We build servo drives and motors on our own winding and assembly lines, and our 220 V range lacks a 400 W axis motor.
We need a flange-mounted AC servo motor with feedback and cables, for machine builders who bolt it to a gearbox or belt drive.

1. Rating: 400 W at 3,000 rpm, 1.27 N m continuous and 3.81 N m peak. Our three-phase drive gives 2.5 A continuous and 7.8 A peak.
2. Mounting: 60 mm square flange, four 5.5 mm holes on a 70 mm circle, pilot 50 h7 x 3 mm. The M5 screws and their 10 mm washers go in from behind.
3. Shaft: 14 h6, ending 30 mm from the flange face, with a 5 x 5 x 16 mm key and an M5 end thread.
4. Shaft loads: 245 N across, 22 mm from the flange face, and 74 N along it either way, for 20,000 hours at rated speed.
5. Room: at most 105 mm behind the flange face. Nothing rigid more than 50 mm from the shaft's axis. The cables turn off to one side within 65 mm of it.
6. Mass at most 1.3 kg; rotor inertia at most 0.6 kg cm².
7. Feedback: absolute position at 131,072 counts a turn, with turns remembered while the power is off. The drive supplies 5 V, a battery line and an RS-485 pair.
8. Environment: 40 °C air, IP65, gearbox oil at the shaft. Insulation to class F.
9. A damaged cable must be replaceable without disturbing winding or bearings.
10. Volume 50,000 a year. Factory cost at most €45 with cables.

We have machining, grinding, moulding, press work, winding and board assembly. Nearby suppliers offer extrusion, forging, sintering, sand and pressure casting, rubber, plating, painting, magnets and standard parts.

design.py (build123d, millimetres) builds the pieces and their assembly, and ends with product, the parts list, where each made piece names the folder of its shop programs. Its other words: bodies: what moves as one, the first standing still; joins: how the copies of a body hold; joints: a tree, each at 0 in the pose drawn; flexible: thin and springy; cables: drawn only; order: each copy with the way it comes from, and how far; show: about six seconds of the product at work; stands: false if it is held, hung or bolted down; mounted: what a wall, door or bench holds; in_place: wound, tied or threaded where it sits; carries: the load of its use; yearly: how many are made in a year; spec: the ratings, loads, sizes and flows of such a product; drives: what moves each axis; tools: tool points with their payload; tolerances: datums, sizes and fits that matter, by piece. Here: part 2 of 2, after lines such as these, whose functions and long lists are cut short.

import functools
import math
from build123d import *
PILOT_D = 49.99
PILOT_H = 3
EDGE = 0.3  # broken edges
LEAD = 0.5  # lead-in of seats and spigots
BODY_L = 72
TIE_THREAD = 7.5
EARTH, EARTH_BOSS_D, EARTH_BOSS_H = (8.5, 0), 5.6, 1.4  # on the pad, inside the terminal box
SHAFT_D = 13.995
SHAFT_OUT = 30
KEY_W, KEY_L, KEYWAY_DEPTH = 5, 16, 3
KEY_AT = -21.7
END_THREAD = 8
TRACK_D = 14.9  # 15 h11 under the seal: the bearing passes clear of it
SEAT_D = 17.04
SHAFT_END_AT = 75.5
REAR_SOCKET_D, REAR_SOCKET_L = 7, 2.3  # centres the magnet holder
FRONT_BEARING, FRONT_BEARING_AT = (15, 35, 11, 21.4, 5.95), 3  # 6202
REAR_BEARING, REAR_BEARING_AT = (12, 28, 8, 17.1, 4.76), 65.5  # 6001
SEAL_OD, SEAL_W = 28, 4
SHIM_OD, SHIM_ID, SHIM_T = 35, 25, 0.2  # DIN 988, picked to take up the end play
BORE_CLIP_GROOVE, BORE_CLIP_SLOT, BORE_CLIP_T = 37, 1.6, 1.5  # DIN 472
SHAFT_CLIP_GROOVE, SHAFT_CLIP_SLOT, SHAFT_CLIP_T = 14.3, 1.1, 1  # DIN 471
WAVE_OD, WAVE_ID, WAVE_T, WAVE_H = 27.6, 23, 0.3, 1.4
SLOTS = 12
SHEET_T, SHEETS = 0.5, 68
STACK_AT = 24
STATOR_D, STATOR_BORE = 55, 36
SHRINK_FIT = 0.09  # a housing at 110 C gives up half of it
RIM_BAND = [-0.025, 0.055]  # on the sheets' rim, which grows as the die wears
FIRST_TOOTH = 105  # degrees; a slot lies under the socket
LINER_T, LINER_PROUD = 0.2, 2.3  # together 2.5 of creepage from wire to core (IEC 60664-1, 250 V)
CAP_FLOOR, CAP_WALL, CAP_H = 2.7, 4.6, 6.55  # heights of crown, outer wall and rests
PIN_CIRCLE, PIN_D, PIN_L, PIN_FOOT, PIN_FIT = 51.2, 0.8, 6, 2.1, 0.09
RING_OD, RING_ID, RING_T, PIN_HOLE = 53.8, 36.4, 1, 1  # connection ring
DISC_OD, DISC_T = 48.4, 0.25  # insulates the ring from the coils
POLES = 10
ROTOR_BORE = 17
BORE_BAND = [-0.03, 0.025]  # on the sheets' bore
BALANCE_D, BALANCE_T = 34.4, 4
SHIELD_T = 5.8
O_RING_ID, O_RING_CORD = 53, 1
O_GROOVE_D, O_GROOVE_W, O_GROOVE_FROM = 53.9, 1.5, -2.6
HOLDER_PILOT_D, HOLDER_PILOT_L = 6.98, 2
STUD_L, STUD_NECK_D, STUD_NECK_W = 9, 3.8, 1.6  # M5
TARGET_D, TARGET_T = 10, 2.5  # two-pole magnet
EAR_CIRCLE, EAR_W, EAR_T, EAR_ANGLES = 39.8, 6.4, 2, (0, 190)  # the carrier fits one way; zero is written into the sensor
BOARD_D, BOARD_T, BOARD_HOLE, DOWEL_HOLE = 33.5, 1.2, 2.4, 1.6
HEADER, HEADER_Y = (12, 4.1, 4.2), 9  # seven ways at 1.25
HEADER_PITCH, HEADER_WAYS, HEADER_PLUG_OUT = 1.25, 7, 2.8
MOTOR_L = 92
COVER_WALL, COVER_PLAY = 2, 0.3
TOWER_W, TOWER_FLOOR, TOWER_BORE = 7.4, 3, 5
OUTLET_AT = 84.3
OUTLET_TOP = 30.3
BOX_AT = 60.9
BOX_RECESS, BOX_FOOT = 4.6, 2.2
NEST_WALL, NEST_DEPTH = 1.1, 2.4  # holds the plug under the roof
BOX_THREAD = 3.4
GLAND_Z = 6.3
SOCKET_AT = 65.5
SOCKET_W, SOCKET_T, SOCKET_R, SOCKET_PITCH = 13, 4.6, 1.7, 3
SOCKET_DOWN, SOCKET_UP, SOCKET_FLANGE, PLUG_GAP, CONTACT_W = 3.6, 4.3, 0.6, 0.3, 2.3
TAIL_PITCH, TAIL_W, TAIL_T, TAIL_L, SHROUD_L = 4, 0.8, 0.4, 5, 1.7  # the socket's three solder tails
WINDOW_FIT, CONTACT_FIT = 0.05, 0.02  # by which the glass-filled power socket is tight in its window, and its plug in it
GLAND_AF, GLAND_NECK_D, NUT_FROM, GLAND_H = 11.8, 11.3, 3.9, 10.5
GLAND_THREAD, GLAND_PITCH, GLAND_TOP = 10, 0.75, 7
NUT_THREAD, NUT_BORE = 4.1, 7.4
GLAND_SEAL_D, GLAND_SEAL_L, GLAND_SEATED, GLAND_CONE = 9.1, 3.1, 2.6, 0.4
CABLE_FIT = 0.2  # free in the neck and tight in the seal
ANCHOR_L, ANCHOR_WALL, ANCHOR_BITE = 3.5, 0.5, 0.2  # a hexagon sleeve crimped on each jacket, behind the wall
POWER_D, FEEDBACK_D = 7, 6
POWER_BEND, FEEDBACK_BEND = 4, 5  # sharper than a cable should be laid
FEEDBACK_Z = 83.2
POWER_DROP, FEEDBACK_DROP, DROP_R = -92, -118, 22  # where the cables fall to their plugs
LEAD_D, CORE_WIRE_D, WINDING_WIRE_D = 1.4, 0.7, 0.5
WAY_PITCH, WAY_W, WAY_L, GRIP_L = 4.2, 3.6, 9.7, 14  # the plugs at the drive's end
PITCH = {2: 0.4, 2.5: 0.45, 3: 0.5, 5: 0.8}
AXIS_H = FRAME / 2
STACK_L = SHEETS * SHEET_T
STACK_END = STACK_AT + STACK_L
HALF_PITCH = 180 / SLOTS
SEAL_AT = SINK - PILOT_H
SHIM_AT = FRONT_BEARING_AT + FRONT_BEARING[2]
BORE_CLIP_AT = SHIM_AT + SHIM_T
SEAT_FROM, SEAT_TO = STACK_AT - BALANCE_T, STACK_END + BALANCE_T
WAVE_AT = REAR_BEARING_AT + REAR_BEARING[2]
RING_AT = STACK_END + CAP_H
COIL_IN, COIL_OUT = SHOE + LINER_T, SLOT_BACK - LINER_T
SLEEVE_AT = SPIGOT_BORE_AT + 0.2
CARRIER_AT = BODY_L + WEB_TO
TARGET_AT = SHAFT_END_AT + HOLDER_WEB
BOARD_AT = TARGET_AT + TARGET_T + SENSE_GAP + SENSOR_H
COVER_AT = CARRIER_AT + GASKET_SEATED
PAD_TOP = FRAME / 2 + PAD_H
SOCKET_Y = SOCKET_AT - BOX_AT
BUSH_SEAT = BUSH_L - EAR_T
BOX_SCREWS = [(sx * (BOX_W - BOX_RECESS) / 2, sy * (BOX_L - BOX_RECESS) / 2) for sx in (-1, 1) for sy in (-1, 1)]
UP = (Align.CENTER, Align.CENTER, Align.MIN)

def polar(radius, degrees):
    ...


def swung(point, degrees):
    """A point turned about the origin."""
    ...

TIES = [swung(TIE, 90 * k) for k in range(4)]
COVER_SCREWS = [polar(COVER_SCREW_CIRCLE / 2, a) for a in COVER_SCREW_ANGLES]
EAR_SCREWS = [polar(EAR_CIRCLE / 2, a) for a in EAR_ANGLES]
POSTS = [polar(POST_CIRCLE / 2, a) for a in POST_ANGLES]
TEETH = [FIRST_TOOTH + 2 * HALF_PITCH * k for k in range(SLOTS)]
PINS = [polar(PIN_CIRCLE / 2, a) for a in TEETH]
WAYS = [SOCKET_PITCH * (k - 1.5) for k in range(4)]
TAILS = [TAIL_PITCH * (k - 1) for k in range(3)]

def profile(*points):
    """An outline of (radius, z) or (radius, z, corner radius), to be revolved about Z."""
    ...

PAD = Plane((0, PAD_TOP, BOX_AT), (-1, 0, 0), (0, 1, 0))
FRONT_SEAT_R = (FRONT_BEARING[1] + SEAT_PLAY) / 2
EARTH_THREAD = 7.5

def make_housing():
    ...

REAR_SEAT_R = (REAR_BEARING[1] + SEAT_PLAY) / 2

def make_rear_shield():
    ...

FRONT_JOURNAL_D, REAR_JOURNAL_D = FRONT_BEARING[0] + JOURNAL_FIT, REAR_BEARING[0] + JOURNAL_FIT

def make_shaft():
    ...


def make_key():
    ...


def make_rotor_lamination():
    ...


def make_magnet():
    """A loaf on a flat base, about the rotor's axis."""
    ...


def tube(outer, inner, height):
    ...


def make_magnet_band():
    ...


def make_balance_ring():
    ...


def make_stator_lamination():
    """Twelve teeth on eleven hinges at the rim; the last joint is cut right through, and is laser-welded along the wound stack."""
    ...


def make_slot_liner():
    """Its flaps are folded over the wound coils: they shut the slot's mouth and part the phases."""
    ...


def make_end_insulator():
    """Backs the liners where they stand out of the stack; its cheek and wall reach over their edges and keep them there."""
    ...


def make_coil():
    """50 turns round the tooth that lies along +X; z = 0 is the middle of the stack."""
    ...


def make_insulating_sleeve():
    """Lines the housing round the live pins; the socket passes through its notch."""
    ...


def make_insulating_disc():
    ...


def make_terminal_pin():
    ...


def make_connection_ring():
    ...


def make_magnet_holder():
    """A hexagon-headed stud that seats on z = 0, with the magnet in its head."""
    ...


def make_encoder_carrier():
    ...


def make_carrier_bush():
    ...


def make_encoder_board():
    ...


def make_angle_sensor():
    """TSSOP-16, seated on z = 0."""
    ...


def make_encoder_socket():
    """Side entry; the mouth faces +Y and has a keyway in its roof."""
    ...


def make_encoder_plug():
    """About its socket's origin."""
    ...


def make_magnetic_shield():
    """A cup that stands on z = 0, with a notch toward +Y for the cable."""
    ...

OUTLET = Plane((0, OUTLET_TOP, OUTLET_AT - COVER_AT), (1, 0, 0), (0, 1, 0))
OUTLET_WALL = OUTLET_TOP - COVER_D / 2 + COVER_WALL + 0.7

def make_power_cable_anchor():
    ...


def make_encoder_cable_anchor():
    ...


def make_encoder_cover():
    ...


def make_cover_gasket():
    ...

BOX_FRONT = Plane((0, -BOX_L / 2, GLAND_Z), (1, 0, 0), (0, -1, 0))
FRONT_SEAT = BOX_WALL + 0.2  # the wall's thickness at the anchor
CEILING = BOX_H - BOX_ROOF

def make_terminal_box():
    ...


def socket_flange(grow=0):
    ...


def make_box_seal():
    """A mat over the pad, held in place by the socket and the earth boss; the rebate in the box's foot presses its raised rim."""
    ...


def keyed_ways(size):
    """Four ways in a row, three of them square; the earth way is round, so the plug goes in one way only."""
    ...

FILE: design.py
def make_power_socket():
    """Its flange lies on z = 0. The tails of U, V and W slide onto lands on the connection ring; the earth way has a lead in front."""
    land, root, tip = RING_AT + RING_T - SOCKET_AT, -SOCKET_DOWN - SHROUD_L, -SOCKET_DOWN - TAIL_L
    with BuildPart() as socket:
        with BuildSketch(Plane.XY.offset(-SOCKET_DOWN)):
            RectangleRounded(SOCKET_W + WINDOW_FIT, SOCKET_T + WINDOW_FIT, SOCKET_R + WINDOW_FIT / 2)
        extrude(amount=SOCKET_DOWN + SOCKET_UP)
        extrude(socket_flange(), amount=0.8)
        extrude(Plane.XY.offset(1) * keyed_ways(CONTACT_W), amount=SOCKET_UP, mode=Mode.SUBTRACT)
        with Locations((0, land + TAIL_T, root)):  # shroud
            Box(2 * TAIL_PITCH + 2.4, 1.4, SHROUD_L, align=(Align.CENTER, Align.MIN, Align.MIN))
        for x in TAILS:
            with BuildSketch(Plane.YZ.offset(x - TAIL_W / 2)):
                underside = [(land + TAIL_T, root), (land, root - 0.6), (land, tip + 0.6), (land + TAIL_T, tip)]
                Polygon(*underside, *[(y + TAIL_T, z) for y, z in underside[::-1]], align=None)
            extrude(amount=TAIL_W, dir=(1, 0, 0))
    return socket.part


def make_power_plug():
    """About its socket's origin; the cores enter from -Y. It is fast in the box and is mated by pushing the box down."""
    with BuildPart() as plug:
        extrude(Plane.XY.offset(1 + PLUG_GAP) * keyed_ways(CONTACT_W + CONTACT_FIT), amount=SOCKET_UP - 1)
        chamfer(plug.edges().group_by(Axis.Z)[0], LEAD)
        with BuildSketch(Plane.XY.offset(SOCKET_UP + PLUG_GAP)):
            RectangleRounded(SOCKET_W, SOCKET_T, 0.5)
        extrude(amount=CEILING - SOCKET_UP - PLUG_GAP)
    return plug.part


def gland_seal(cable):
    """Free length; the nut's cone squeezes it by a sixth and closes it on the cable."""
    bore, outer = (cable - CABLE_FIT) / 2, GLAND_SEAL_D / 2
    with BuildPart() as seal:
        revolve(profile((bore, 0), (outer, 0), (outer, GLAND_SEAL_L - GLAND_CONE), (NUT_BORE / 2, GLAND_SEAL_L), (bore, GLAND_SEAL_L)), Axis.Z)
    return seal.part


def make_power_gland_seal():
    return gland_seal(POWER_D)


def make_encoder_gland_seal():
    return gland_seal(FEEDBACK_D)


def make_gland_nut():
    """About its neck's origin."""
    corner, r, room, lip = GLAND_AF * 0.57, GLAND_THREAD / 2, GLAND_SEAL_D / 2 + 0.05, GLAND_TOP + GLAND_SEATED
    with BuildPart() as nut:
        revolve(profile((r, NUT_FROM), (GLAND_AF / 2, NUT_FROM), (corner, NUT_FROM + LEAD), (corner, GLAND_H - 1.5), (r - 0.2, GLAND_H), (NUT_BORE / 2 + EDGE, GLAND_H),
                        (NUT_BORE / 2, GLAND_H - EDGE), (NUT_BORE / 2, lip), (room, lip - GLAND_CONE), (room, NUT_FROM + NUT_THREAD), (r, NUT_FROM + NUT_THREAD)), Axis.Z)
        with BuildSketch(Plane.XY.offset(NUT_FROM)):
            RegularPolygon(GLAND_AF / 2, 6, major_radius=False, rotation=30)
        extrude(amount=GLAND_H, taper=0.6, mode=Mode.INTERSECT)
    return nut.part


def drive_plug(rows):
    """A latched nylon plug of rows x rows ways; it lies on z = 0 and the cable enters at y = 0."""
    side = rows * WAY_PITCH + 1.4
    with BuildPart() as plug:
        with BuildSketch(Plane.XZ):
            with Locations((0, side / 2)):
                RectangleRounded(side, side, 0.6)
        extrude(amount=GRIP_L)
        with BuildSketch(Plane.XZ.offset(GRIP_L)):
            with Locations((0, side / 2)), GridLocations(WAY_PITCH, WAY_PITCH, rows, rows):
                RectangleRounded(WAY_W, WAY_W, 0.6)
                Circle(1.1, mode=Mode.SUBTRACT)
        extrude(amount=WAY_L)
        with BuildSketch(Plane.YZ):  # the latch, which also keys it
            Polygon((-4, side + 2.6), (-4, side + 1.6), (-10, side + 1.2), (-10, side), (-12, side), (-12, side + 1.2), (-18, side + 1.2), (-18, side + 0.3), (-20, side + 1.4), (-20, side + 2.2), align=None)
        extrude(amount=1.7, both=True)
    return plug.part


def make_power_cable_plug():
    return drive_plug(2)


def make_encoder_cable_plug():
    return drive_plug(3)


LUG_T, LUG_L, LUG_BARREL, LUG_TURN = 0.6, 8.5, 2.8, 194
LOCK_OD, LOCK_T, LOCK_W = 5.6, 1, 1.25  # DIN 7980


def make_earth_lug():
    with BuildPart() as lug:
        with BuildSketch():
            Circle(2.8)
            Rectangle(LUG_L, 2, align=(Align.MIN, Align.CENTER))
            Circle(1.6, mode=Mode.SUBTRACT)
        extrude(amount=LUG_T)
        with BuildSketch(Plane.YZ.offset(LUG_L)):
            with Locations((0, LUG_BARREL / 2 + 0.05)):
                Circle(LUG_BARREL / 2)
        extrude(amount=-4.5)
    return lug.part


# ==================================================================================== Standard parts
def inner_ring(bore, outside, width, shoulder, ball):
    with BuildPart() as ring:
        add(tube(shoulder, bore, width))
        chamfer(ring.edges().filter_by(GeomType.CIRCLE).group_by(SortBy.RADIUS)[0], EDGE)
        with Locations((0, 0, width / 2)):
            Torus((bore + outside) / 4, ball / 2 + 0.02, mode=Mode.SUBTRACT)
    return ring.part


def outer_ring(bore, outside, width, shoulder, ball):
    """With its shields and the room that its balls sweep."""
    r, race, gap = outside / 2, outside / 2 - 2.2, shoulder / 2 + 0.25
    with BuildPart() as ring:
        revolve(profile((race, 0), (r, 0, EDGE), (r, width, EDGE), (race, width), (race, width - 0.3), (gap, width - 0.3), (gap, 0.3), (race, 0.3)), Axis.Z)
        with Locations((0, 0, width / 2)):
            Torus((bore + outside) / 4, ball / 2)
    return ring.part


def make_front_inner_ring():
    return inner_ring(*FRONT_BEARING)


def make_front_outer_ring():
    return outer_ring(*FRONT_BEARING)


def make_rear_inner_ring():
    return inner_ring(*REAR_BEARING)


def make_rear_outer_ring():
    return outer_ring(*REAR_BEARING)


def make_shaft_seal():
    """The closed side lies on z = 0; the sprung lip faces +Z, toward the gearbox."""
    r, out, w = TRACK_D / 2, SEAL_OD / 2, SEAL_W
    with BuildPart() as seal:
        revolve(profile((out - 0.4, 0), (out, 0.5), (out, w - 0.4), (out - 0.4, w), (out - 1.5, w, 0.2), (out - 1.7, 1.1, 0.4), (r + 1.9, 1.1, 0.3), (r + 1.5, 1.7), (r + 1.7, 2.1), (r + 1.7, 3.1),
                        (r + 2.1, 3.3), (r + 2.1, 3.6), (r + 1.7, 3.8), (r + 1, 3.8), (r, 2.9), (r + 0.9, 1.2), (r + 0.9, 0.9), (r, 0.5), (r, 0.2), (r + 1.1, 0)), Axis.Z)
        with Locations((0, 0, 2.6)):
            Torus(r + 2, 0.45)  # garter spring
    return seal.part


def make_shim():
    return tube(SHIM_OD, SHIM_ID, SHIM_T)


def make_bore_circlip():
    outer, width, lug, hole, gap = BORE_CLIP_GROOVE / 2, 3.4, 5.4, 2.5, 6.8
    reach, across = outer - lug + hole, gap / 2 + hole
    turn = math.asin(across / reach)
    with BuildPart() as ring:
        with BuildSketch() as flat:
            Circle(outer + width)
            with Locations((0, -0.2 * width)):
                Circle(outer - 0.8 * width, mode=Mode.SUBTRACT)
            with Locations(Rot(0, 0, math.degrees(turn))), Locations((-gap / 4, -outer)):
                Rectangle(2 * hole + gap / 2, 2 * lug)
            mirror(about=Plane.YZ)
            Circle(outer, mode=Mode.INTERSECT)
            Rectangle(gap, 2 * outer, align=(Align.CENTER, Align.MAX), mode=Mode.SUBTRACT)
            fillet(flat.vertices(), 0.2 * width)
            with Locations(*[(side * across, -reach * math.cos(turn)) for side in (-1, 1)]):
                Circle(hole / 2, mode=Mode.SUBTRACT)
        extrude(amount=BORE_CLIP_T)
    return ring.part


def make_shaft_circlip():
    inner, width, lug, lug_w, hole, gap = SHAFT_CLIP_GROOVE / 2, 2.2, 3.6, 3.4, 1.7, 3.3
    across = (gap + lug_w) / 2
    down = math.sqrt((inner + lug - hole) ** 2 - across**2)
    with BuildPart() as ring:
        with BuildSketch() as flat:
            with Locations((0, 0.2 * width)):
                Circle(inner + 0.8 * width)
            with Locations((-across, -0.6 * inner), (across, -0.6 * inner)):
                Rectangle(lug_w, inner + lug, align=(Align.CENTER, Align.MAX))
            Circle(inner + lug, mode=Mode.INTERSECT)
            Circle(inner, mode=Mode.SUBTRACT)
            Rectangle(gap, inner + 2 * lug, align=(Align.CENTER, Align.MAX), mode=Mode.SUBTRACT)
            fillet(flat.vertices(), 0.15 * width)
            with Locations((-across, -down), (across, -down)):
                Circle(hole / 2, mode=Mode.SUBTRACT)
        extrude(amount=SHAFT_CLIP_T)
    return ring.part


def make_wave_washer():
    """Three waves, at their working height."""
    rise = (WAVE_H - WAVE_T) / 2
    rims = [Edge.make_spline([(*polar(d / 2, a), rise + rise * math.cos(math.radians(3 * a))) for a in range(0, 360, 10)], periodic=True) for d in (WAVE_ID, WAVE_OD)]
    with BuildPart() as washer:
        extrude(Face.make_surface_from_curves(*rims), amount=WAVE_T, dir=(0, 0, 1))
    return washer.part


def make_o_ring():
    """As it is stretched into its groove."""
    with BuildPart() as ring:
        Torus((O_GROOVE_D + O_RING_CORD) / 2, O_RING_CORD / 2)
    return ring.part


def make_encoder_magnet():
    with BuildPart() as magnet:
        Cylinder(TARGET_D / 2, TARGET_T, align=UP)
        chamfer(magnet.edges().filter_by(GeomType.CIRCLE), 0.2)
    return magnet.part


def cap_screw(d, length, head, key):
    with BuildPart() as screw:
        revolve(profile((0, -length), (0.38 * d, -length), (d / 2, 0.12 * d - length), (d / 2, 0), (head / 2, 0), (head / 2, d, 0.1 * d), (0, d)), Axis.Z)
        with BuildSketch(Plane.XY.offset(d)):
            RegularPolygon(key / 2, 6, major_radius=False)
        extrude(amount=-0.55 * d, mode=Mode.SUBTRACT)
    return screw.part


def pan_screw(d, length, head, high, point):
    with BuildPart() as screw:
        revolve(profile((0, -length), (0.1 * d if point > d / 2 else 0.38 * d, -length), (d / 2, point - length), (d / 2, 0), (head / 2, 0), (head / 2, high, 0.55 * high), (0, high)), Axis.Z)
        with BuildSketch(Plane.XY.offset(high)):
            Rectangle(head / 2, d / 5)
            Rectangle(d / 5, head / 2)
        extrude(amount=-0.6 * high, mode=Mode.SUBTRACT)
    return screw.part


def make_tie_screw():
    return cap_screw(3, 12, 5.5, 2.5)


def make_cover_screw():
    return cap_screw(2.5, 8, 4.5, 2)


def make_box_screw():
    return cap_screw(2, 5, 3.8, 1.5)


def make_carrier_screw():
    return pan_screw(2.5, 8, 5, 2.1, 0.3)


def make_earth_screw():
    return pan_screw(3, 6, 5.6, 2.4, 0.4)


def make_board_screw():
    return pan_screw(2.2, 6.5, 4.2, 1.8, 1.8)


def make_lock_washer():
    with BuildPart() as washer:
        add(tube(LOCK_OD, LOCK_OD - 2 * LOCK_W, LOCK_T))
        with Locations(Location((LOCK_OD / 2, 0, LOCK_T / 2), (30, 0, 0))):
            Box(LOCK_OD / 2, 0.25, 4 * LOCK_T, mode=Mode.SUBTRACT)
    return washer.part


# ==================================================================================== Places
MOTOR = Location(Plane((0, 0, AXIS_H), (-1, 0, 0), (0, 1, 0)))  # Z runs from the flange to the rear, Y is up
FLIP = Rot(180, 0, 0)
BOX = Pos(0, BOX_AT, AXIS_H + PAD_TOP)
SOCKET = BOX * Pos(0, SOCKET_Y, 0)
EARTH_PLACE = BOX * Location((*EARTH, EARTH_BOSS_H), (0, 0, LUG_TURN))
POWER_GLAND = BOX * Location(BOX_FRONT)
POWER_RUN_Y = BOX_AT + BOX_FRONT.origin.Y - GLAND_H - POWER_BEND
POWER_PLUG_Y, FEEDBACK_PLUG_Y = POWER_RUN_Y - DROP_R - 5, OUTLET_AT - DROP_R - 5


def at(z, x=0, y=0, turn=0):
    return MOTOR * Location((x, y, z), (0, 0, turn))


ENCODER_OUTLET = at(COVER_AT) * Location(OUTLET)
ENCODER_GLAND = ENCODER_OUTLET * Rot(0, 0, 30)
HEADER_PLACE = at(BOARD_AT + BOARD_T, 0, HEADER_Y, 180)

if __name__ == "__main__":
    stator_lamination, rotor_lamination, insulator = make_stator_lamination(), make_rotor_lamination(), make_end_insulator()
    liner, coil, pin, magnet, balance_ring = make_slot_liner(), make_coil(), make_terminal_pin(), make_magnet(), make_balance_ring()
    tie_screw, cover_screw, box_screw = make_tie_screw(), make_cover_screw(), make_box_screw()
    carrier_bush, carrier_screw, board_screw, gland_nut = make_carrier_bush(), make_carrier_screw(), make_board_screw(), make_gland_nut()
    packed = Pos(0, 0, GLAND_TOP - (GLAND_SEAL_L - GLAND_SEATED) / 2)
    assembly = Compound(children=[
        at(0) * make_housing(),  # Housing-1
        at(SEAL_AT + SEAL_W) * FLIP * make_shaft_seal(),  # Shaft seal-1
        at(FRONT_BEARING_AT) * make_front_outer_ring(),  # Front bearing outer ring-1
        at(FRONT_BEARING_AT) * make_front_inner_ring(),  # Front bearing inner ring-1
        at(SHIM_AT) * make_shim(),  # Shim-1
        at(BORE_CLIP_AT) * make_bore_circlip(),  # Bore circlip-1
        *[at(STACK_AT + k * SHEET_T, turn=FIRST_TOOTH) * stator_lamination for k in range(SHEETS)],  # Stator lamination
        *[end * Rot(0, 0, a) * side * insulator for end, side in ((at(STACK_AT), FLIP), (at(STACK_END), Location())) for a in TEETH],  # End insulator
        *[at(STACK_AT - LINER_PROUD, turn=a + HALF_PITCH) * liner for a in TEETH],  # Slot liner
        *[at(STACK_AT + STACK_L / 2, turn=a) * coil for a in TEETH],  # Coil
        *[at(STACK_END + PIN_FOOT, x, y) * pin for x, y in PINS],  # Terminal pin
        at(RING_AT - DISC_T) * make_insulating_disc(),  # Insulating disc-1
        at(RING_AT) * make_connection_ring(),  # Connection ring-1
        at(SLEEVE_AT) * make_insulating_sleeve(),  # Insulating sleeve-1
        at(0) * make_shaft(),  # Shaft-1
        at(KEY_AT, KEYWAY_DEPTH - SHAFT_D / 2) * Rot(0, -90, 0) * make_key(),  # Key-1
        at(FRONT_BEARING_AT - SHAFT_CLIP_T) * make_shaft_circlip(),  # Shaft circlip-1
        at(SEAT_FROM) * balance_ring,  # Balance ring-1
        at(STACK_END) * balance_ring,  # Balance ring-2
        *[at(STACK_AT + k * SHEET_T) * rotor_lamination for k in range(SHEETS)],  # Rotor lamination
        *[at(STACK_AT, turn=360 * k / POLES) * magnet for k in range(POLES)],  # Rotor magnet
        at(STACK_AT) * make_magnet_band(),  # Magnet band-1
        at(REAR_BEARING_AT) * make_rear_inner_ring(),  # Rear bearing inner ring-1
        at(REAR_BEARING_AT) * make_rear_outer_ring(),  # Rear bearing outer ring-1
        at(WAVE_AT) * make_wave_washer(),  # Wave washer-1
        at(BODY_L) * make_rear_shield(),  # Rear shield-1
        at(BODY_L + O_GROOVE_FROM + O_GROOVE_W / 2) * make_o_ring(),  # O-ring-1
        *[at(BODY_L + SHIELD_T, x, y) * tie_screw for x, y in TIES],  # Tie screw
        at(SHAFT_END_AT) * make_magnet_holder(),  # Magnet holder-1
        at(TARGET_AT) * make_encoder_magnet(),  # Encoder magnet-1
        at(CARRIER_AT) * make_encoder_carrier(),  # Encoder carrier-1
        *[at(CARRIER_AT - BUSH_SEAT, x, y) * carrier_bush for x, y in EAR_SCREWS],  # Carrier bush
        *[at(CARRIER_AT + EAR_T, x, y) * carrier_screw for x, y in EAR_SCREWS],  # Carrier screw
        at(BOARD_AT) * make_encoder_board(),  # Encoder board-1
        at(BOARD_AT) * FLIP * make_angle_sensor(),  # Angle sensor-1
        *[at(BOARD_AT + BOARD_T, x, y) * board_screw for x, y in POSTS],  # Board screw
        HEADER_PLACE * make_encoder_socket(),  # Encoder socket-1
        HEADER_PLACE * make_encoder_plug(),  # Encoder plug-1
        at(CARRIER_AT) * make_cover_gasket(),  # Cover gasket-1
        at(COVER_AT) * make_encoder_cover(),  # Encoder cover-1
        at(MOTOR_L - COVER_WALL) * Rot(0, 180, 0) * make_magnetic_shield(),  # Magnetic shield-1
        *[at(COVER_AT + TOWER_FLOOR, x, y) * cover_screw for x, y in COVER_SCREWS],  # Cover screw
        SOCKET * make_power_socket(),  # Power socket-1
        SOCKET * make_power_plug(),  # Power plug-1
        EARTH_PLACE * make_earth_lug(),  # Earth lug-1
        EARTH_PLACE * Pos(0, 0, LUG_T) * make_lock_washer(),  # Lock washer-1
        EARTH_PLACE * Pos(0, 0, LUG_T + LOCK_T) * make_earth_screw(),  # Earth screw-1
        BOX * make_box_seal(),  # Box seal-1
        BOX * make_terminal_box(),  # Terminal box-1
        *[BOX * Pos(x, y, BOX_FOOT) * box_screw for x, y in BOX_SCREWS],  # Box screw
        *[place * gland_nut for place in (POWER_GLAND, ENCODER_GLAND)],  # Gland nut
        POWER_GLAND * packed * make_power_gland_seal(),  # Power gland seal-1
        ENCODER_GLAND * packed * make_encoder_gland_seal(),  # Encoder gland seal-1
        POWER_GLAND * Pos(0, 0, -FRONT_SEAT) * make_power_cable_anchor(),  # Power cable anchor-1
        ENCODER_OUTLET * Pos(0, 0, -OUTLET_WALL) * make_encoder_cable_anchor(),  # Encoder cable anchor-1
        Pos(POWER_DROP, POWER_PLUG_Y, 0) * make_power_cable_plug(),  # Power cable plug-1
        Pos(FEEDBACK_DROP, FEEDBACK_PLUG_Y, 0) * make_encoder_cable_plug(),  # Encoder cable plug-1
    ])


# ==================================================================================== Product
def copies(name, count):
    return [f"{name}-{k + 1}" for k in range(count)]


def thread(d, start, end, male=False, pitch=None):
    return {"male": male, "d": d, "pitch": pitch or PITCH[d], "from": list(start), "to": list(end)}


def neck_thread(plane):
    return thread(GLAND_THREAD, plane.offset(NUT_FROM - EDGE).origin, plane.offset(GLAND_TOP).origin, True, GLAND_PITCH)


def stop(point, heading):
    """A point of a cable, with its heading."""
    return ["frame", [round(v, 2) for v in point], [round(v, 3) for v in Vector(heading).normalized()]]


def inside(point, heading):
    """The same, given about the motor's axis."""
    (x, y, z), (dx, dy, dz) = point, heading
    return stop((-x, z, AXIS_H + y), (-dx, dz, dy))


def cable(d, finish, *through):
    return {"d": d, "finish": finish, "through": list(through)}


def fall(x, y, z, plug_y, plug_rows):
    """From a level run toward -x, down to the floor and forward into a plug."""
    low = (plug_rows * WAY_PITCH + 1.4) / 2
    return [stop((x + DROP_R, y, z), (-1, 0, 0)), stop((x, y, z - DROP_R), (0, 0, -1)), stop((x, y, low + DROP_R), (0, 0, -1)),
            stop((x, y - DROP_R, low), (0, -1, 0)), stop((x, plug_y, low), (0, -1, 0))]


def in_box(point, heading):
    """The same, given about the middle of the pad."""
    return stop(BOX.position + point, heading)


POWER_Z = AXIS_H + PAD_TOP + GLAND_Z
JACKET_END, FEEDBACK_END = BOX_FRONT.origin.Y + FRONT_SEAT + ANCHOR_L, OUTLET_TOP - OUTLET_WALL - ANCHOR_L
PLUG_FACE, CORES_Z, EARTH_Z = SOCKET_Y - SOCKET_T / 2, (SOCKET_UP + PLUG_GAP + CEILING - NEST_DEPTH) / 2, EARTH_BOSS_H + LUG_BARREL / 2
HEADER_FACE, HEADER_AT = HEADER_Y - HEADER[1] / 2 - HEADER_PLUG_OUT, BOARD_AT + BOARD_T + HEADER[2] / 2
LOOP_D, LOOP_R, LOOP_Y, LOOP_AT = 2.2, 6.6, -4, HEADER_AT + 1.2  # seven cores in a sleeve
WIRE_AT = STACK_END + (CAP_WALL + CAP_H) / 2

power_cable = cable(POWER_D, "black rubber", in_box((0, JACKET_END, GLAND_Z), (0, -1, 0)), stop((0, POWER_RUN_Y + POWER_BEND, POWER_Z), (0, -1, 0)),
                    stop((-POWER_BEND, POWER_RUN_Y, POWER_Z), (-1, 0, 0)), *fall(POWER_DROP, POWER_RUN_Y, POWER_Z, POWER_PLUG_Y, 2))
feedback_cable = cable(FEEDBACK_D, "black rubber", inside((0, FEEDBACK_END, OUTLET_AT), (0, 1, 0)), stop((0, OUTLET_AT, FEEDBACK_Z - FEEDBACK_BEND), (0, 0, 1)),
                       stop((-FEEDBACK_BEND, OUTLET_AT, FEEDBACK_Z), (-1, 0, 0)), *fall(FEEDBACK_DROP, OUTLET_AT, FEEDBACK_Z, FEEDBACK_PLUG_Y, 3))
phase_cores = [cable(LEAD_D, colour + " plastic", in_box((dx, JACKET_END, GLAND_Z + dz), (x / 15, 1, 0)), in_box((x, PLUG_FACE, CORES_Z), (x / 15, 1, 0)))
               for x, (dx, dz), colour in zip(WAYS[1:], ((-1, 0), (0, -1), (1, 0)), ("blue", "red", "white"))]
# The earth core is the longest, so it would be the last to tear
earth_core = cable(LEAD_D, "green plastic", in_box((0, JACKET_END, GLAND_Z + 1), (-0.7, 1, 0.6)), in_box((WAYS[0], PLUG_FACE, CORES_Z), (-0.3, 1, -0.7)))
earth_lead = cable(LEAD_D, "green plastic", in_box((WAYS[0], PLUG_FACE, EARTH_Z), (0, -1, 0)),
                   in_box(Vector(*EARTH, EARTH_Z) + polar(LUG_L, LUG_TURN), polar(-1, LUG_TURN)))
# Some 60 mm of service loop lie over the board: the plug is mated and unlatched with the cover held 35 mm off
service_loop = cable(LOOP_D, "black plastic", inside((0, FEEDBACK_END, OUTLET_AT), (0.1, -1, 0.35)), inside((2, BOARD_D / 2, HEADER_AT - 0.6), (0.8, -1, 0.45)),
                     inside((1.3 * LOOP_R, HEADER_Y + 2, LOOP_AT), (0.9, -1, 0)), inside((2 * LOOP_R, LOOP_Y, LOOP_AT), (0, -1, 0)),
                     inside((LOOP_R, LOOP_Y - LOOP_R, LOOP_AT), (-1, 0, 0)), inside((0, LOOP_Y, LOOP_AT), (0, 1, 0)))
feedback_cores = [cable(CORE_WIRE_D, colour + " plastic", inside((0.2 * x, LOOP_Y, LOOP_AT), (0, 1, 0)), inside((x, HEADER_FACE, HEADER_AT), (0, 1, 0)))
                  for x, colour in zip([HEADER_PITCH * (k - 3) for k in range(HEADER_WAYS)], ("red", "blue", "black", "purple", "brown", "white", "grey"))]
# Each pair of neighbouring coils is wound in one run, from the pin of the one to the pin of the other
coil_tails = [cable(WINDING_WIRE_D, "copper", inside((*swung((COIL_OUT - 1, 0), a), WIRE_AT), (*polar(1, a), 0)), inside((*swung(((PIN_CIRCLE - PIN_D) / 2, 0), a), WIRE_AT), (*polar(1, a), 0))) for a in TEETH]
crossovers = [cable(WINDING_WIRE_D, "copper", inside((*swung((COIL_IN + 1.5, 2), a), WIRE_AT), (*polar(1, a + 90), 0)),
                    inside((*swung((COIL_IN + 1.5, -2), a + 2 * HALF_PITCH), WIRE_AT), (*polar(1, a + 90 + 2 * HALF_PITCH), 0))) for a in TEETH[::2]]

STATOR_SHEETS, ROTOR_SHEETS = copies("Stator lamination", SHEETS), copies("Rotor lamination", SHEETS)
LINERS, COILS, TERMINALS, MAGNETS = copies("Slot liner", SLOTS), copies("Coil", SLOTS), copies("Terminal pin", SLOTS), copies("Rotor magnet", POLES)
FRONT_CAPS, REAR_CAPS = copies("End insulator", 2 * SLOTS)[:SLOTS], copies("End insulator", 2 * SLOTS)[SLOTS:]
BUSHES = copies("Carrier bush", 2)
STACK_MID, FRONT_MID, REAR_MID = STACK_AT + STACK_L / 2, FRONT_BEARING_AT + FRONT_BEARING[2] / 2, REAR_BEARING_AT + REAR_BEARING[2] / 2
REAR, FRONT, ABOVE, BELOW = [0, 1, 0], [0, -1, 0], [0, 0, 1], [0, 0, -1]


def bands(*rounds):
    """Round faces about Z, each as its diameter, a height on it, and its band on the size as drawn."""
    return {"features": [{"at": [0, d / 2, z], "size": size} for d, z, size in rounds]}


def put(names, side=None, travel=None):
    return {"put": [names] if isinstance(names, str) else names} | ({"from": side, "travel": travel} if side else {})


product = {
    "name": "AC flange servo motor, 60 mm, 400 W",
    "yearly": 50000,
    "pieces": {
        "Housing": {"folder": "housing", "material": "aluminium A380", "finish": "aluminium",
                    "threads": [thread(3, (x, y, BODY_L), (x, y, BODY_L - TIE_THREAD)) for x, y in TIES]
                    + [thread(2, (x, PAD_TOP, BOX_AT + z), (x, PAD_TOP - BOX_THREAD, BOX_AT + z)) for x, z in BOX_SCREWS]
                    + [thread(3, *[PAD.from_local_coords((*EARTH, EARTH_BOSS_H - depth)) for depth in (0, EARTH_THREAD)])]},
        "Rear shield": {"folder": "rear_shield", "material": "aluminium A380", "finish": "#4a4a4d paint"},
        "Shaft": {"folder": "shaft", "material": "steel C45", "finish": "bright steel",
                  "threads": [thread(5, (0, 0, -SHAFT_OUT), (0, 0, END_THREAD - SHAFT_OUT)),
                              thread(5, (0, 0, SHAFT_END_AT - REAR_SOCKET_L), (0, 0, SHAFT_END_AT - REAR_SOCKET_L - END_THREAD))]},
        "Stator lamination": {"folder": "stator_lamination", "material": "electrical steel M400-50A", "finish": "steel"},
        "Rotor lamination": {"folder": "rotor_lamination", "material": "electrical steel M400-50A", "finish": "steel"},
        "End insulator": {"folder": "end_insulator", "material": "PBT-GF30 V0", "finish": "#e8dfc4 plastic"},
        "Insulating disc": {"folder": "insulating_disc", "material": "PET", "finish": "#efe6cc plastic"},
        "Connection ring": {"folder": "connection_ring", "material": "FR4", "finish": "green"},
        "Balance ring": {"folder": "balance_ring", "material": "brass C360", "finish": "brass"},
        "Magnet holder": {"folder": "magnet_holder", "material": "brass C360", "finish": "brass",
                          "threads": [thread(5, (0, 0, -HOLDER_PILOT_L - STUD_NECK_W), (0, 0, -STUD_L), True)]},
        "Encoder carrier": {"folder": "encoder_carrier", "material": "PBT-GF30", "finish": "grey plastic"},
        "Encoder board": {"folder": "encoder_board", "material": "FR4", "finish": "green"},
        "Magnetic shield": {"folder": "magnetic_shield", "material": "steel DC01", "finish": "zinc steel"},
        "Encoder cover": {"folder": "encoder_cover", "material": "PBT-GF30 V0", "finish": "#444447 plastic", "threads": [neck_thread(OUTLET)]},
        "Cover gasket": {"folder": "cover_gasket", "material": "rubber FKM", "finish": "black rubber"},
        "Terminal box": {"folder": "terminal_box", "material": "PBT-GF30 V0", "finish": "black plastic", "threads": [neck_thread(BOX_FRONT)]},
        "Box seal": {"folder": "box_seal", "material": "rubber FKM", "finish": "black rubber"},

        "Gland nut": {"folder": "gland_nut", "material": "PA6-GF30", "finish": "black plastic",
                      "threads": [thread(GLAND_THREAD, (0, 0, NUT_FROM), (0, 0, NUT_FROM + NUT_THREAD), False, GLAND_PITCH)]},
        "Power gland seal": {"folder": "power_gland_seal", "material": "rubber NBR", "finish": "black rubber"},
        "Encoder gland seal": {"folder": "encoder_gland_seal", "material": "rubber NBR", "finish": "black rubber"},
        "Coil": {"bought": "enamelled copper winding wire 0.5 mm, class 180, 50 turns on a stator tooth", "material": "copper", "finish": "copper", "grams": 8.4},
        "Slot liner": {"bought": "slot insulation paper NMN (aramid, polyester, aramid) 0.2 x 38.6, class F, folded by the inserter", "material": "aramid paper", "finish": "#efe6cc plastic", "grams": 0.28},
        "Insulating sleeve": {"bought": "insulation paper NMN 0.25 x 8, class F", "material": "aramid paper", "finish": "#efe6cc plastic", "grams": 0.35},
        "Magnet band": {"bought": "glass banding tape with epoxy, 0.1 mm, two layers", "material": "glass fibre epoxy", "finish": "#d9cf9a plastic", "grams": 1.4},
        "Terminal pin": {"bought": "solder pin 0.8 x 6, knurled foot, tinned brass", "material": "brass", "finish": "tinned", "grams": 0.03},
        "Rotor magnet": {"bought": "motor magnet NdFeB N45SH, loaf 8.6 x 2.5 x 33.7, nickel plated", "material": "neodymium", "finish": "nickel", "grams": 5},
        "Key": {"bought": "parallel key DIN6885 A 5 x 5 x 16, steel C45, with M3 jacking hole", "material": "steel C45", "finish": "bright steel", "grams": 2.6,
                "threads": [thread(3, (0, 0, KEY_W), (0, 0, 0))]},
        # Both bearings are shielded, and filled for life with polyurea motor grease for 150 C
        "Front bearing outer ring": {"bought": "BEARING 6202"},
        "Front bearing inner ring": {"bought": "BEARING 6202"},
        "Rear bearing outer ring": {"bought": "BEARING 6001"},
        "Rear bearing inner ring": {"bought": "BEARING 6001"},
        "Shaft seal": {"bought": "rotary shaft seal 15 x 28 x 4, type AS, fkm", "material": "rubber FKM", "finish": "black rubber", "grams": 4},
        "Shim": {"bought": "shim ring 25 x 35 x 0.2, steel, DIN 988", "material": "steel strip, cold rolled", "finish": "steel", "grams": 0.74},
        "Bore circlip": {"bought": "bore circlip DIN 472 35 x 1.5, groove 37 x 1.6", "material": "spring steel", "finish": "blackened spring steel", "grams": 3.3, "flexible": True},
        "Shaft circlip": {"bought": "shaft circlip DIN 471 15 x 1, groove 14.3 x 1.1", "material": "spring steel", "finish": "blackened spring steel", "grams": 0.7, "flexible": True},
        "Wave washer": {"bought": "wave spring washer for bearing 6001, 27.6 x 23 x 0.3, 40 N", "material": "spring steel", "finish": "bright steel", "grams": 0.43, "flexible": True},
        "O-ring": {"bought": f"O-ring {O_RING_ID} x {O_RING_CORD}, FKM 75", "material": "rubber FKM", "finish": "black rubber", "grams": 0.25},
        "Encoder magnet": {"bought": f"sensor magnet NdFeB N35SH, disc {TARGET_D} x {TARGET_T}, magnetised across its diameter, nickel plated", "material": "neodymium", "finish": "nickel", "grams": 1.5},
        "Angle sensor": {"bought": "magnetic angle sensor MT6835, TSSOP-16, 3.3 V", "material": "epoxy", "finish": "black plastic", "grams": 0.06},
        "Encoder socket": {"bought": "board socket JST GH SM07B, 7 ways, keyed, 50 V 1 A", "material": "PA6", "finish": "#efe8d5 plastic", "grams": 0.2},
        "Encoder plug": {"bought": "crimp plug JST GHR-07, 7 ways, keyed, 50 V 1 A", "material": "PA6", "finish": "white plastic", "grams": 0.15},
        "Power socket": {"bought": "panel socket, 4 ways at 3 mm, keyed, three solder tails and an earth lead, 600 V 8.5 A, for 125 C", "material": "PBT-GF30 V0", "finish": "white plastic", "grams": 0.8},
        "Power plug": {"bought": "angled crimp plug, 4 ways at 3 mm, keyed, 600 V 8.5 A, for 125 C", "material": "PBT-GF30 V0", "finish": "grey plastic", "grams": 0.7},
        "Power cable plug": {"bought": "crimp plug, 4 ways at 4.2 mm, keyed and latched, 600 V 9 A", "material": "PA6", "finish": "white plastic", "grams": 2.5},
        "Encoder cable plug": {"bought": "crimp plug, 9 ways at 4.2 mm with 7 contacts, keyed and latched", "material": "PA6", "finish": "white plastic", "grams": 4.5},
        "Power cable anchor": {"bought": "strain-relief crimp sleeve for 7 mm cable, 8 x 0.5 x 3.5, hexagon crimp", "material": "brass", "finish": "tinned", "grams": 0.4},
        "Encoder cable anchor": {"bought": "strain-relief crimp sleeve for 6 mm cable, 7 x 0.5 x 3.5, hexagon crimp", "material": "brass", "finish": "tinned", "grams": 0.35},
        "Carrier bush": {"bought": "knurled compression limiter for M2.5, 4 x 2.7 x 3, zinc steel", "material": "zinc steel", "finish": "zinc steel", "grams": 0.16},
        "Earth lug": {"bought": "bare crimp ring terminal M3, 0.5 mm2", "material": "copper", "finish": "tinned", "grams": 0.3},
        "Lock washer": {"bought": "spring lock washer M3, DIN 7980, 3.1 x 5.6 x 1", "material": "zinc steel", "finish": "zinc steel", "grams": 0.13},
        # The tie, cover, box and carrier screws, and the magnet holder's stud, are set in thread locker
        "Tie screw": {"bought": "ISO4762 M3x12", "finish": "blackened steel"},
        "Cover screw": {"bought": "ISO4762 M2.5x8", "finish": "blackened steel"},
        "Box screw": {"bought": "ISO4762 M2x5", "finish": "blackened steel"},
        "Carrier screw": {"bought": "ISO7045 M2.5x8"},
        "Earth screw": {"bought": "ISO7045 M3x6"},
        "Board screw": {"bought": "TAPPING 2.2x6.5"},
    },
    "bodies": {
        "frame": ["Housing-1"],
        "rotor": ["Shaft-1", "Key-1", "Shaft circlip-1", "Front bearing inner ring-1", "Rear bearing inner ring-1", "Balance ring-1", "Balance ring-2",
                  *ROTOR_SHEETS, *MAGNETS, "Magnet band-1", "Magnet holder-1", "Encoder magnet-1"],
    },
    "joins": [
        *[[a, b, "glue"] for pack in (STATOR_SHEETS, ROTOR_SHEETS) for a, b in zip(pack, pack[1:])],  # the sheets' own bonding varnish
        *[[sheet, "Housing-1", "press"] for sheet in STATOR_SHEETS],  # shrunk in, with the barrel at 200 C
        *[[cap, STATOR_SHEETS[0], "glue"] for cap in FRONT_CAPS],  # impregnating varnish, here and on coils and liners
        *[[cap, STATOR_SHEETS[-1], "glue"] for cap in REAR_CAPS],
        *[[coil, cap, "glue"] for caps in (FRONT_CAPS, REAR_CAPS) for coil, cap in zip(COILS, caps)],
        *[[liner, coil, "glue"] for liner, coil in zip(LINERS, COILS)],
        *[[pin, cap, "press"] for pin, cap in zip(TERMINALS, REAR_CAPS)],
        *[[pin, "Connection ring-1", "solder"] for pin in TERMINALS],
        ["Insulating disc-1", "Connection ring-1", "glue"],
        *[[piece, "Shaft-1", "press"] for piece in (*ROTOR_SHEETS, "Balance ring-1", "Balance ring-2", "Key-1", "Front bearing inner ring-1", "Rear bearing inner ring-1")],
        *[[magnet, "Balance ring-1", "glue"] for magnet in MAGNETS],
        *[["Magnet band-1", magnet, "glue"] for magnet in MAGNETS],
        ["Insulating sleeve-1", "Housing-1", "glue"],
        ["Shaft seal-1", "Housing-1", "press"],  # its rubber rim is 0.2 over size until it is fitted
        ["Encoder magnet-1", "Magnet holder-1", "glue"],
        *[[bush, "Encoder carrier-1", "press"] for bush in BUSHES],
        ["Angle sensor-1", "Encoder board-1", "solder"],
        ["Encoder socket-1", "Encoder board-1", "solder"],
        ["Encoder plug-1", "Encoder socket-1", "press"],  # pushed in and held by its own latch
        ["Magnetic shield-1", "Encoder cover-1", "glue"],
        ["Power socket-1", "Housing-1", "press"],
        ["Power socket-1", "Connection ring-1", "solder"],
        ["Power plug-1", "Terminal box-1", "glue"],
        ["Power plug-1", "Power socket-1", "press"],  # pushed onto its contacts and kept there by the box
        ["Power cable anchor-1", "Terminal box-1", "glue"],  # the wall takes a pull and the cheeks a twist; the glue takes only a push
        ["Encoder cable anchor-1", "Encoder cover-1", "glue"],
    ],
    "joints": [{"name": "shaft", "type": "hinge", "on": "frame", "moves": "rotor", "at": [0, 0, AXIS_H], "axis": FRONT}],
    "drives": [{"joint": "shaft", "by": ["Coil-1", "Rotor magnet-1"], "rated": 1.27, "peak": 3.81, "speed": 3000 * 6, "brake": False}],
    "tools": [{"on": "Shaft-1", "at": [0, KEY_AT, AXIS_H], "payload_kg": 25}],
    # Rails, all from the servo drive in its cabinet, whose breaker, contactor and stop button cut them:
    #   220 V three-phase, 2.5 A rated, 7.8 A peak: power cable 4 x 0.5 mm2, plug and socket in the box, solder tails U, V, W, connection ring, twelve coils in star
    #   protective earth: the same cable and socket, green lead, lug and locked screw on the housing, inside the box; bare joint face and tie screws to the rear shield
    #   5 V, 0.1 A, with the RS-485 pair and the screen: feedback cable, service loop, plug and socket on the encoder board; 3.3 V is made there
    #   3.6 V back-up cell at the drive's end, under 0.1 mA: two more cores, a resistor and a diode, to the controller and two turn counters
    "cables": [power_cable, feedback_cable, *phase_cores, earth_core, earth_lead, service_loop, *feedback_cores, *coil_tails, *crossovers],
    "order": [
        # Each pack is stacked as it is stamped, and baked solid; the stator's is lined and wound opened out
        {"group": "stator", "steps": [
            put(STATOR_SHEETS[0]), *[put(sheet, REAR, 5) for sheet in STATOR_SHEETS[1:]],
            *[put(cap, FRONT, 10) for cap in FRONT_CAPS], put(LINERS, REAR, 45), *[put(cap, REAR, 10) for cap in REAR_CAPS], put(TERMINALS, REAR, 10),
            {"put": COILS, "in_place": "wound"}, put("Insulating disc-1", REAR, 10), put("Connection ring-1", REAR, 10)]},
        {"group": "core", "steps": [put(ROTOR_SHEETS[0]), *[put(sheet, REAR, 5) for sheet in ROTOR_SHEETS[1:]]]},
        {"group": "rotor", "steps": [
            put("Shaft-1"), put("Balance ring-1", REAR, 60), put("@core", REAR, 60), put(MAGNETS, REAR, 60), put("Balance ring-2", REAR, 25),
            {"put": ["Magnet band-1"], "in_place": "wound"}, put(["Rear bearing inner ring-1", "Rear bearing outer ring-1"], REAR, 15)]},
        {"group": "shield", "steps": [put("Rear shield-1"), put("O-ring-1", FRONT, 10), put("Wave washer-1", FRONT, 15)]},
        {"group": "carrier", "steps": [put("Encoder carrier-1"), put(BUSHES, FRONT, 5)]},
        {"group": "encoder", "steps": [put("Encoder board-1"), put("Angle sensor-1", FRONT, 5), put("Encoder socket-1", REAR, 8)]},
        # On the bench each cable is threaded in, its anchor and contacts are crimped on, it is drawn back to its seat, and the nut is tightened
        {"group": "cover", "steps": [put("Encoder cover-1"), {"put": ["Encoder cable anchor-1"], "path": [[0, 0, -ANCHOR_L], [0, -15, 0]]}, put("Magnetic shield-1", FRONT, 20),
                                     put("Encoder gland seal-1", ABOVE, 10), put("Gland nut-2", ABOVE, 10)]},
        {"group": "box", "steps": [put("Terminal box-1"), {"put": ["Power cable anchor-1"], "path": [[0, ANCHOR_L, 0], [0, 0, -15]]}, put("Power plug-1", BELOW, 15),
                                   put("Power gland seal-1", FRONT, 10), put("Gland nut-1", FRONT, 10)]},
        put("Housing-1"), put(["Front bearing outer ring-1", "Front bearing inner ring-1"], REAR, 75), put("Shim-1", REAR, 65), put("Bore circlip-1", REAR, 65),
        # Only the barrel is heated, by induction, with the flange on a chilled nest; a mandrel keyed in the slots clocks the stator
        put("@stator", REAR, 60), put("Insulating sleeve-1", REAR, 15),
        # The socket's tails are soldered through the open rear, and the earth lug is screwed down in the open
        put("Box seal-1", ABOVE, 5), put("Power socket-1", ABOVE, 12), put("Earth lug-1", ABOVE, 10), put("Lock washer-1", ABOVE, 10), put("Earth screw-1", ABOVE, 15),
        put("@rotor", REAR, 110), put("Shaft circlip-1", FRONT, 40), put("Shaft seal-1", FRONT, 40),
        put("@shield", REAR, 20), put(copies("Tie screw", 4), REAR, 15),
        put("Magnet holder-1", REAR, 15), put("Encoder magnet-1", REAR, 8),
        put("@carrier", REAR, 10), put(copies("Carrier screw", 2), REAR, 15), put("@encoder", REAR, 8), put(copies("Board screw", 3), REAR, 15),
        put("Cover gasket-1", REAR, 20), {"put": ["Encoder plug-1"], "path": [[0, 0, -3.2], [0, 10, 0]]}, put("@cover", REAR, 20), put(copies("Cover screw", 4), REAR, 25),
        put("@box", ABOVE, 15), put(copies("Box screw", 4), ABOVE, 20),
        put("Key-1", [1, 0, 0], 30), put("Power cable plug-1", FRONT, 10), put("Encoder cable plug-1", FRONT, 10),
    ],
    "show": [{"move": {"shaft": 90}, "seconds": 0.8}, {"move": {"shaft": -90}, "seconds": 1}, {"move": {"shaft": 180}, "seconds": 1.2},
             {"move": {"shaft": 1440}, "seconds": 3, "steady": True}],
    "carries": [{"on": ["Shaft-1"], "newtons": 245}, {"on": ["Shaft-1"], "newtons": 74, "way": REAR}],
    # Stator, rotor core, balance rings and inner rings stay tight on a hot motor; pilot and shaft end stay within 50 h7 and 14 h6
    "tolerances": {
        "Housing": bands((STATOR_D, STACK_MID, "JS6"), (2 * FRONT_SEAT_R, FRONT_MID, "JS6"), (PILOT_D, -PILOT_H / 2, "js6")),
        "Rear shield": bands((2 * REAR_SEAT_R, REAR_MID - BODY_L, "JS6")),
        "Shaft": bands((SHAFT_D, KEY_AT, "js5"), (FRONT_JOURNAL_D, FRONT_MID, "js5"), (SEAT_D, STACK_MID, "js5"), (REAR_JOURNAL_D, REAR_MID, "js5")),
        "Stator lamination": bands((STATOR_D + SHRINK_FIT, SHEET_T / 2, RIM_BAND)),
        "Rotor lamination": bands((ROTOR_BORE, SHEET_T / 2, BORE_BAND)),
        "Balance ring": bands((ROTOR_BORE, BALANCE_T / 2, "JS7")),
    },
    "stands": False,
    "mounted": ["Housing-1"],
    "spec": {"grams": 1150,
             "volts": 220, "watts": 400, "ip": 65, "mates": [["Housing-1", "PCD 70"], ["Shaft-1", "M5"]],
             "loads": [{"joint": "shaft", "newton_metres": 3.81}]},
}
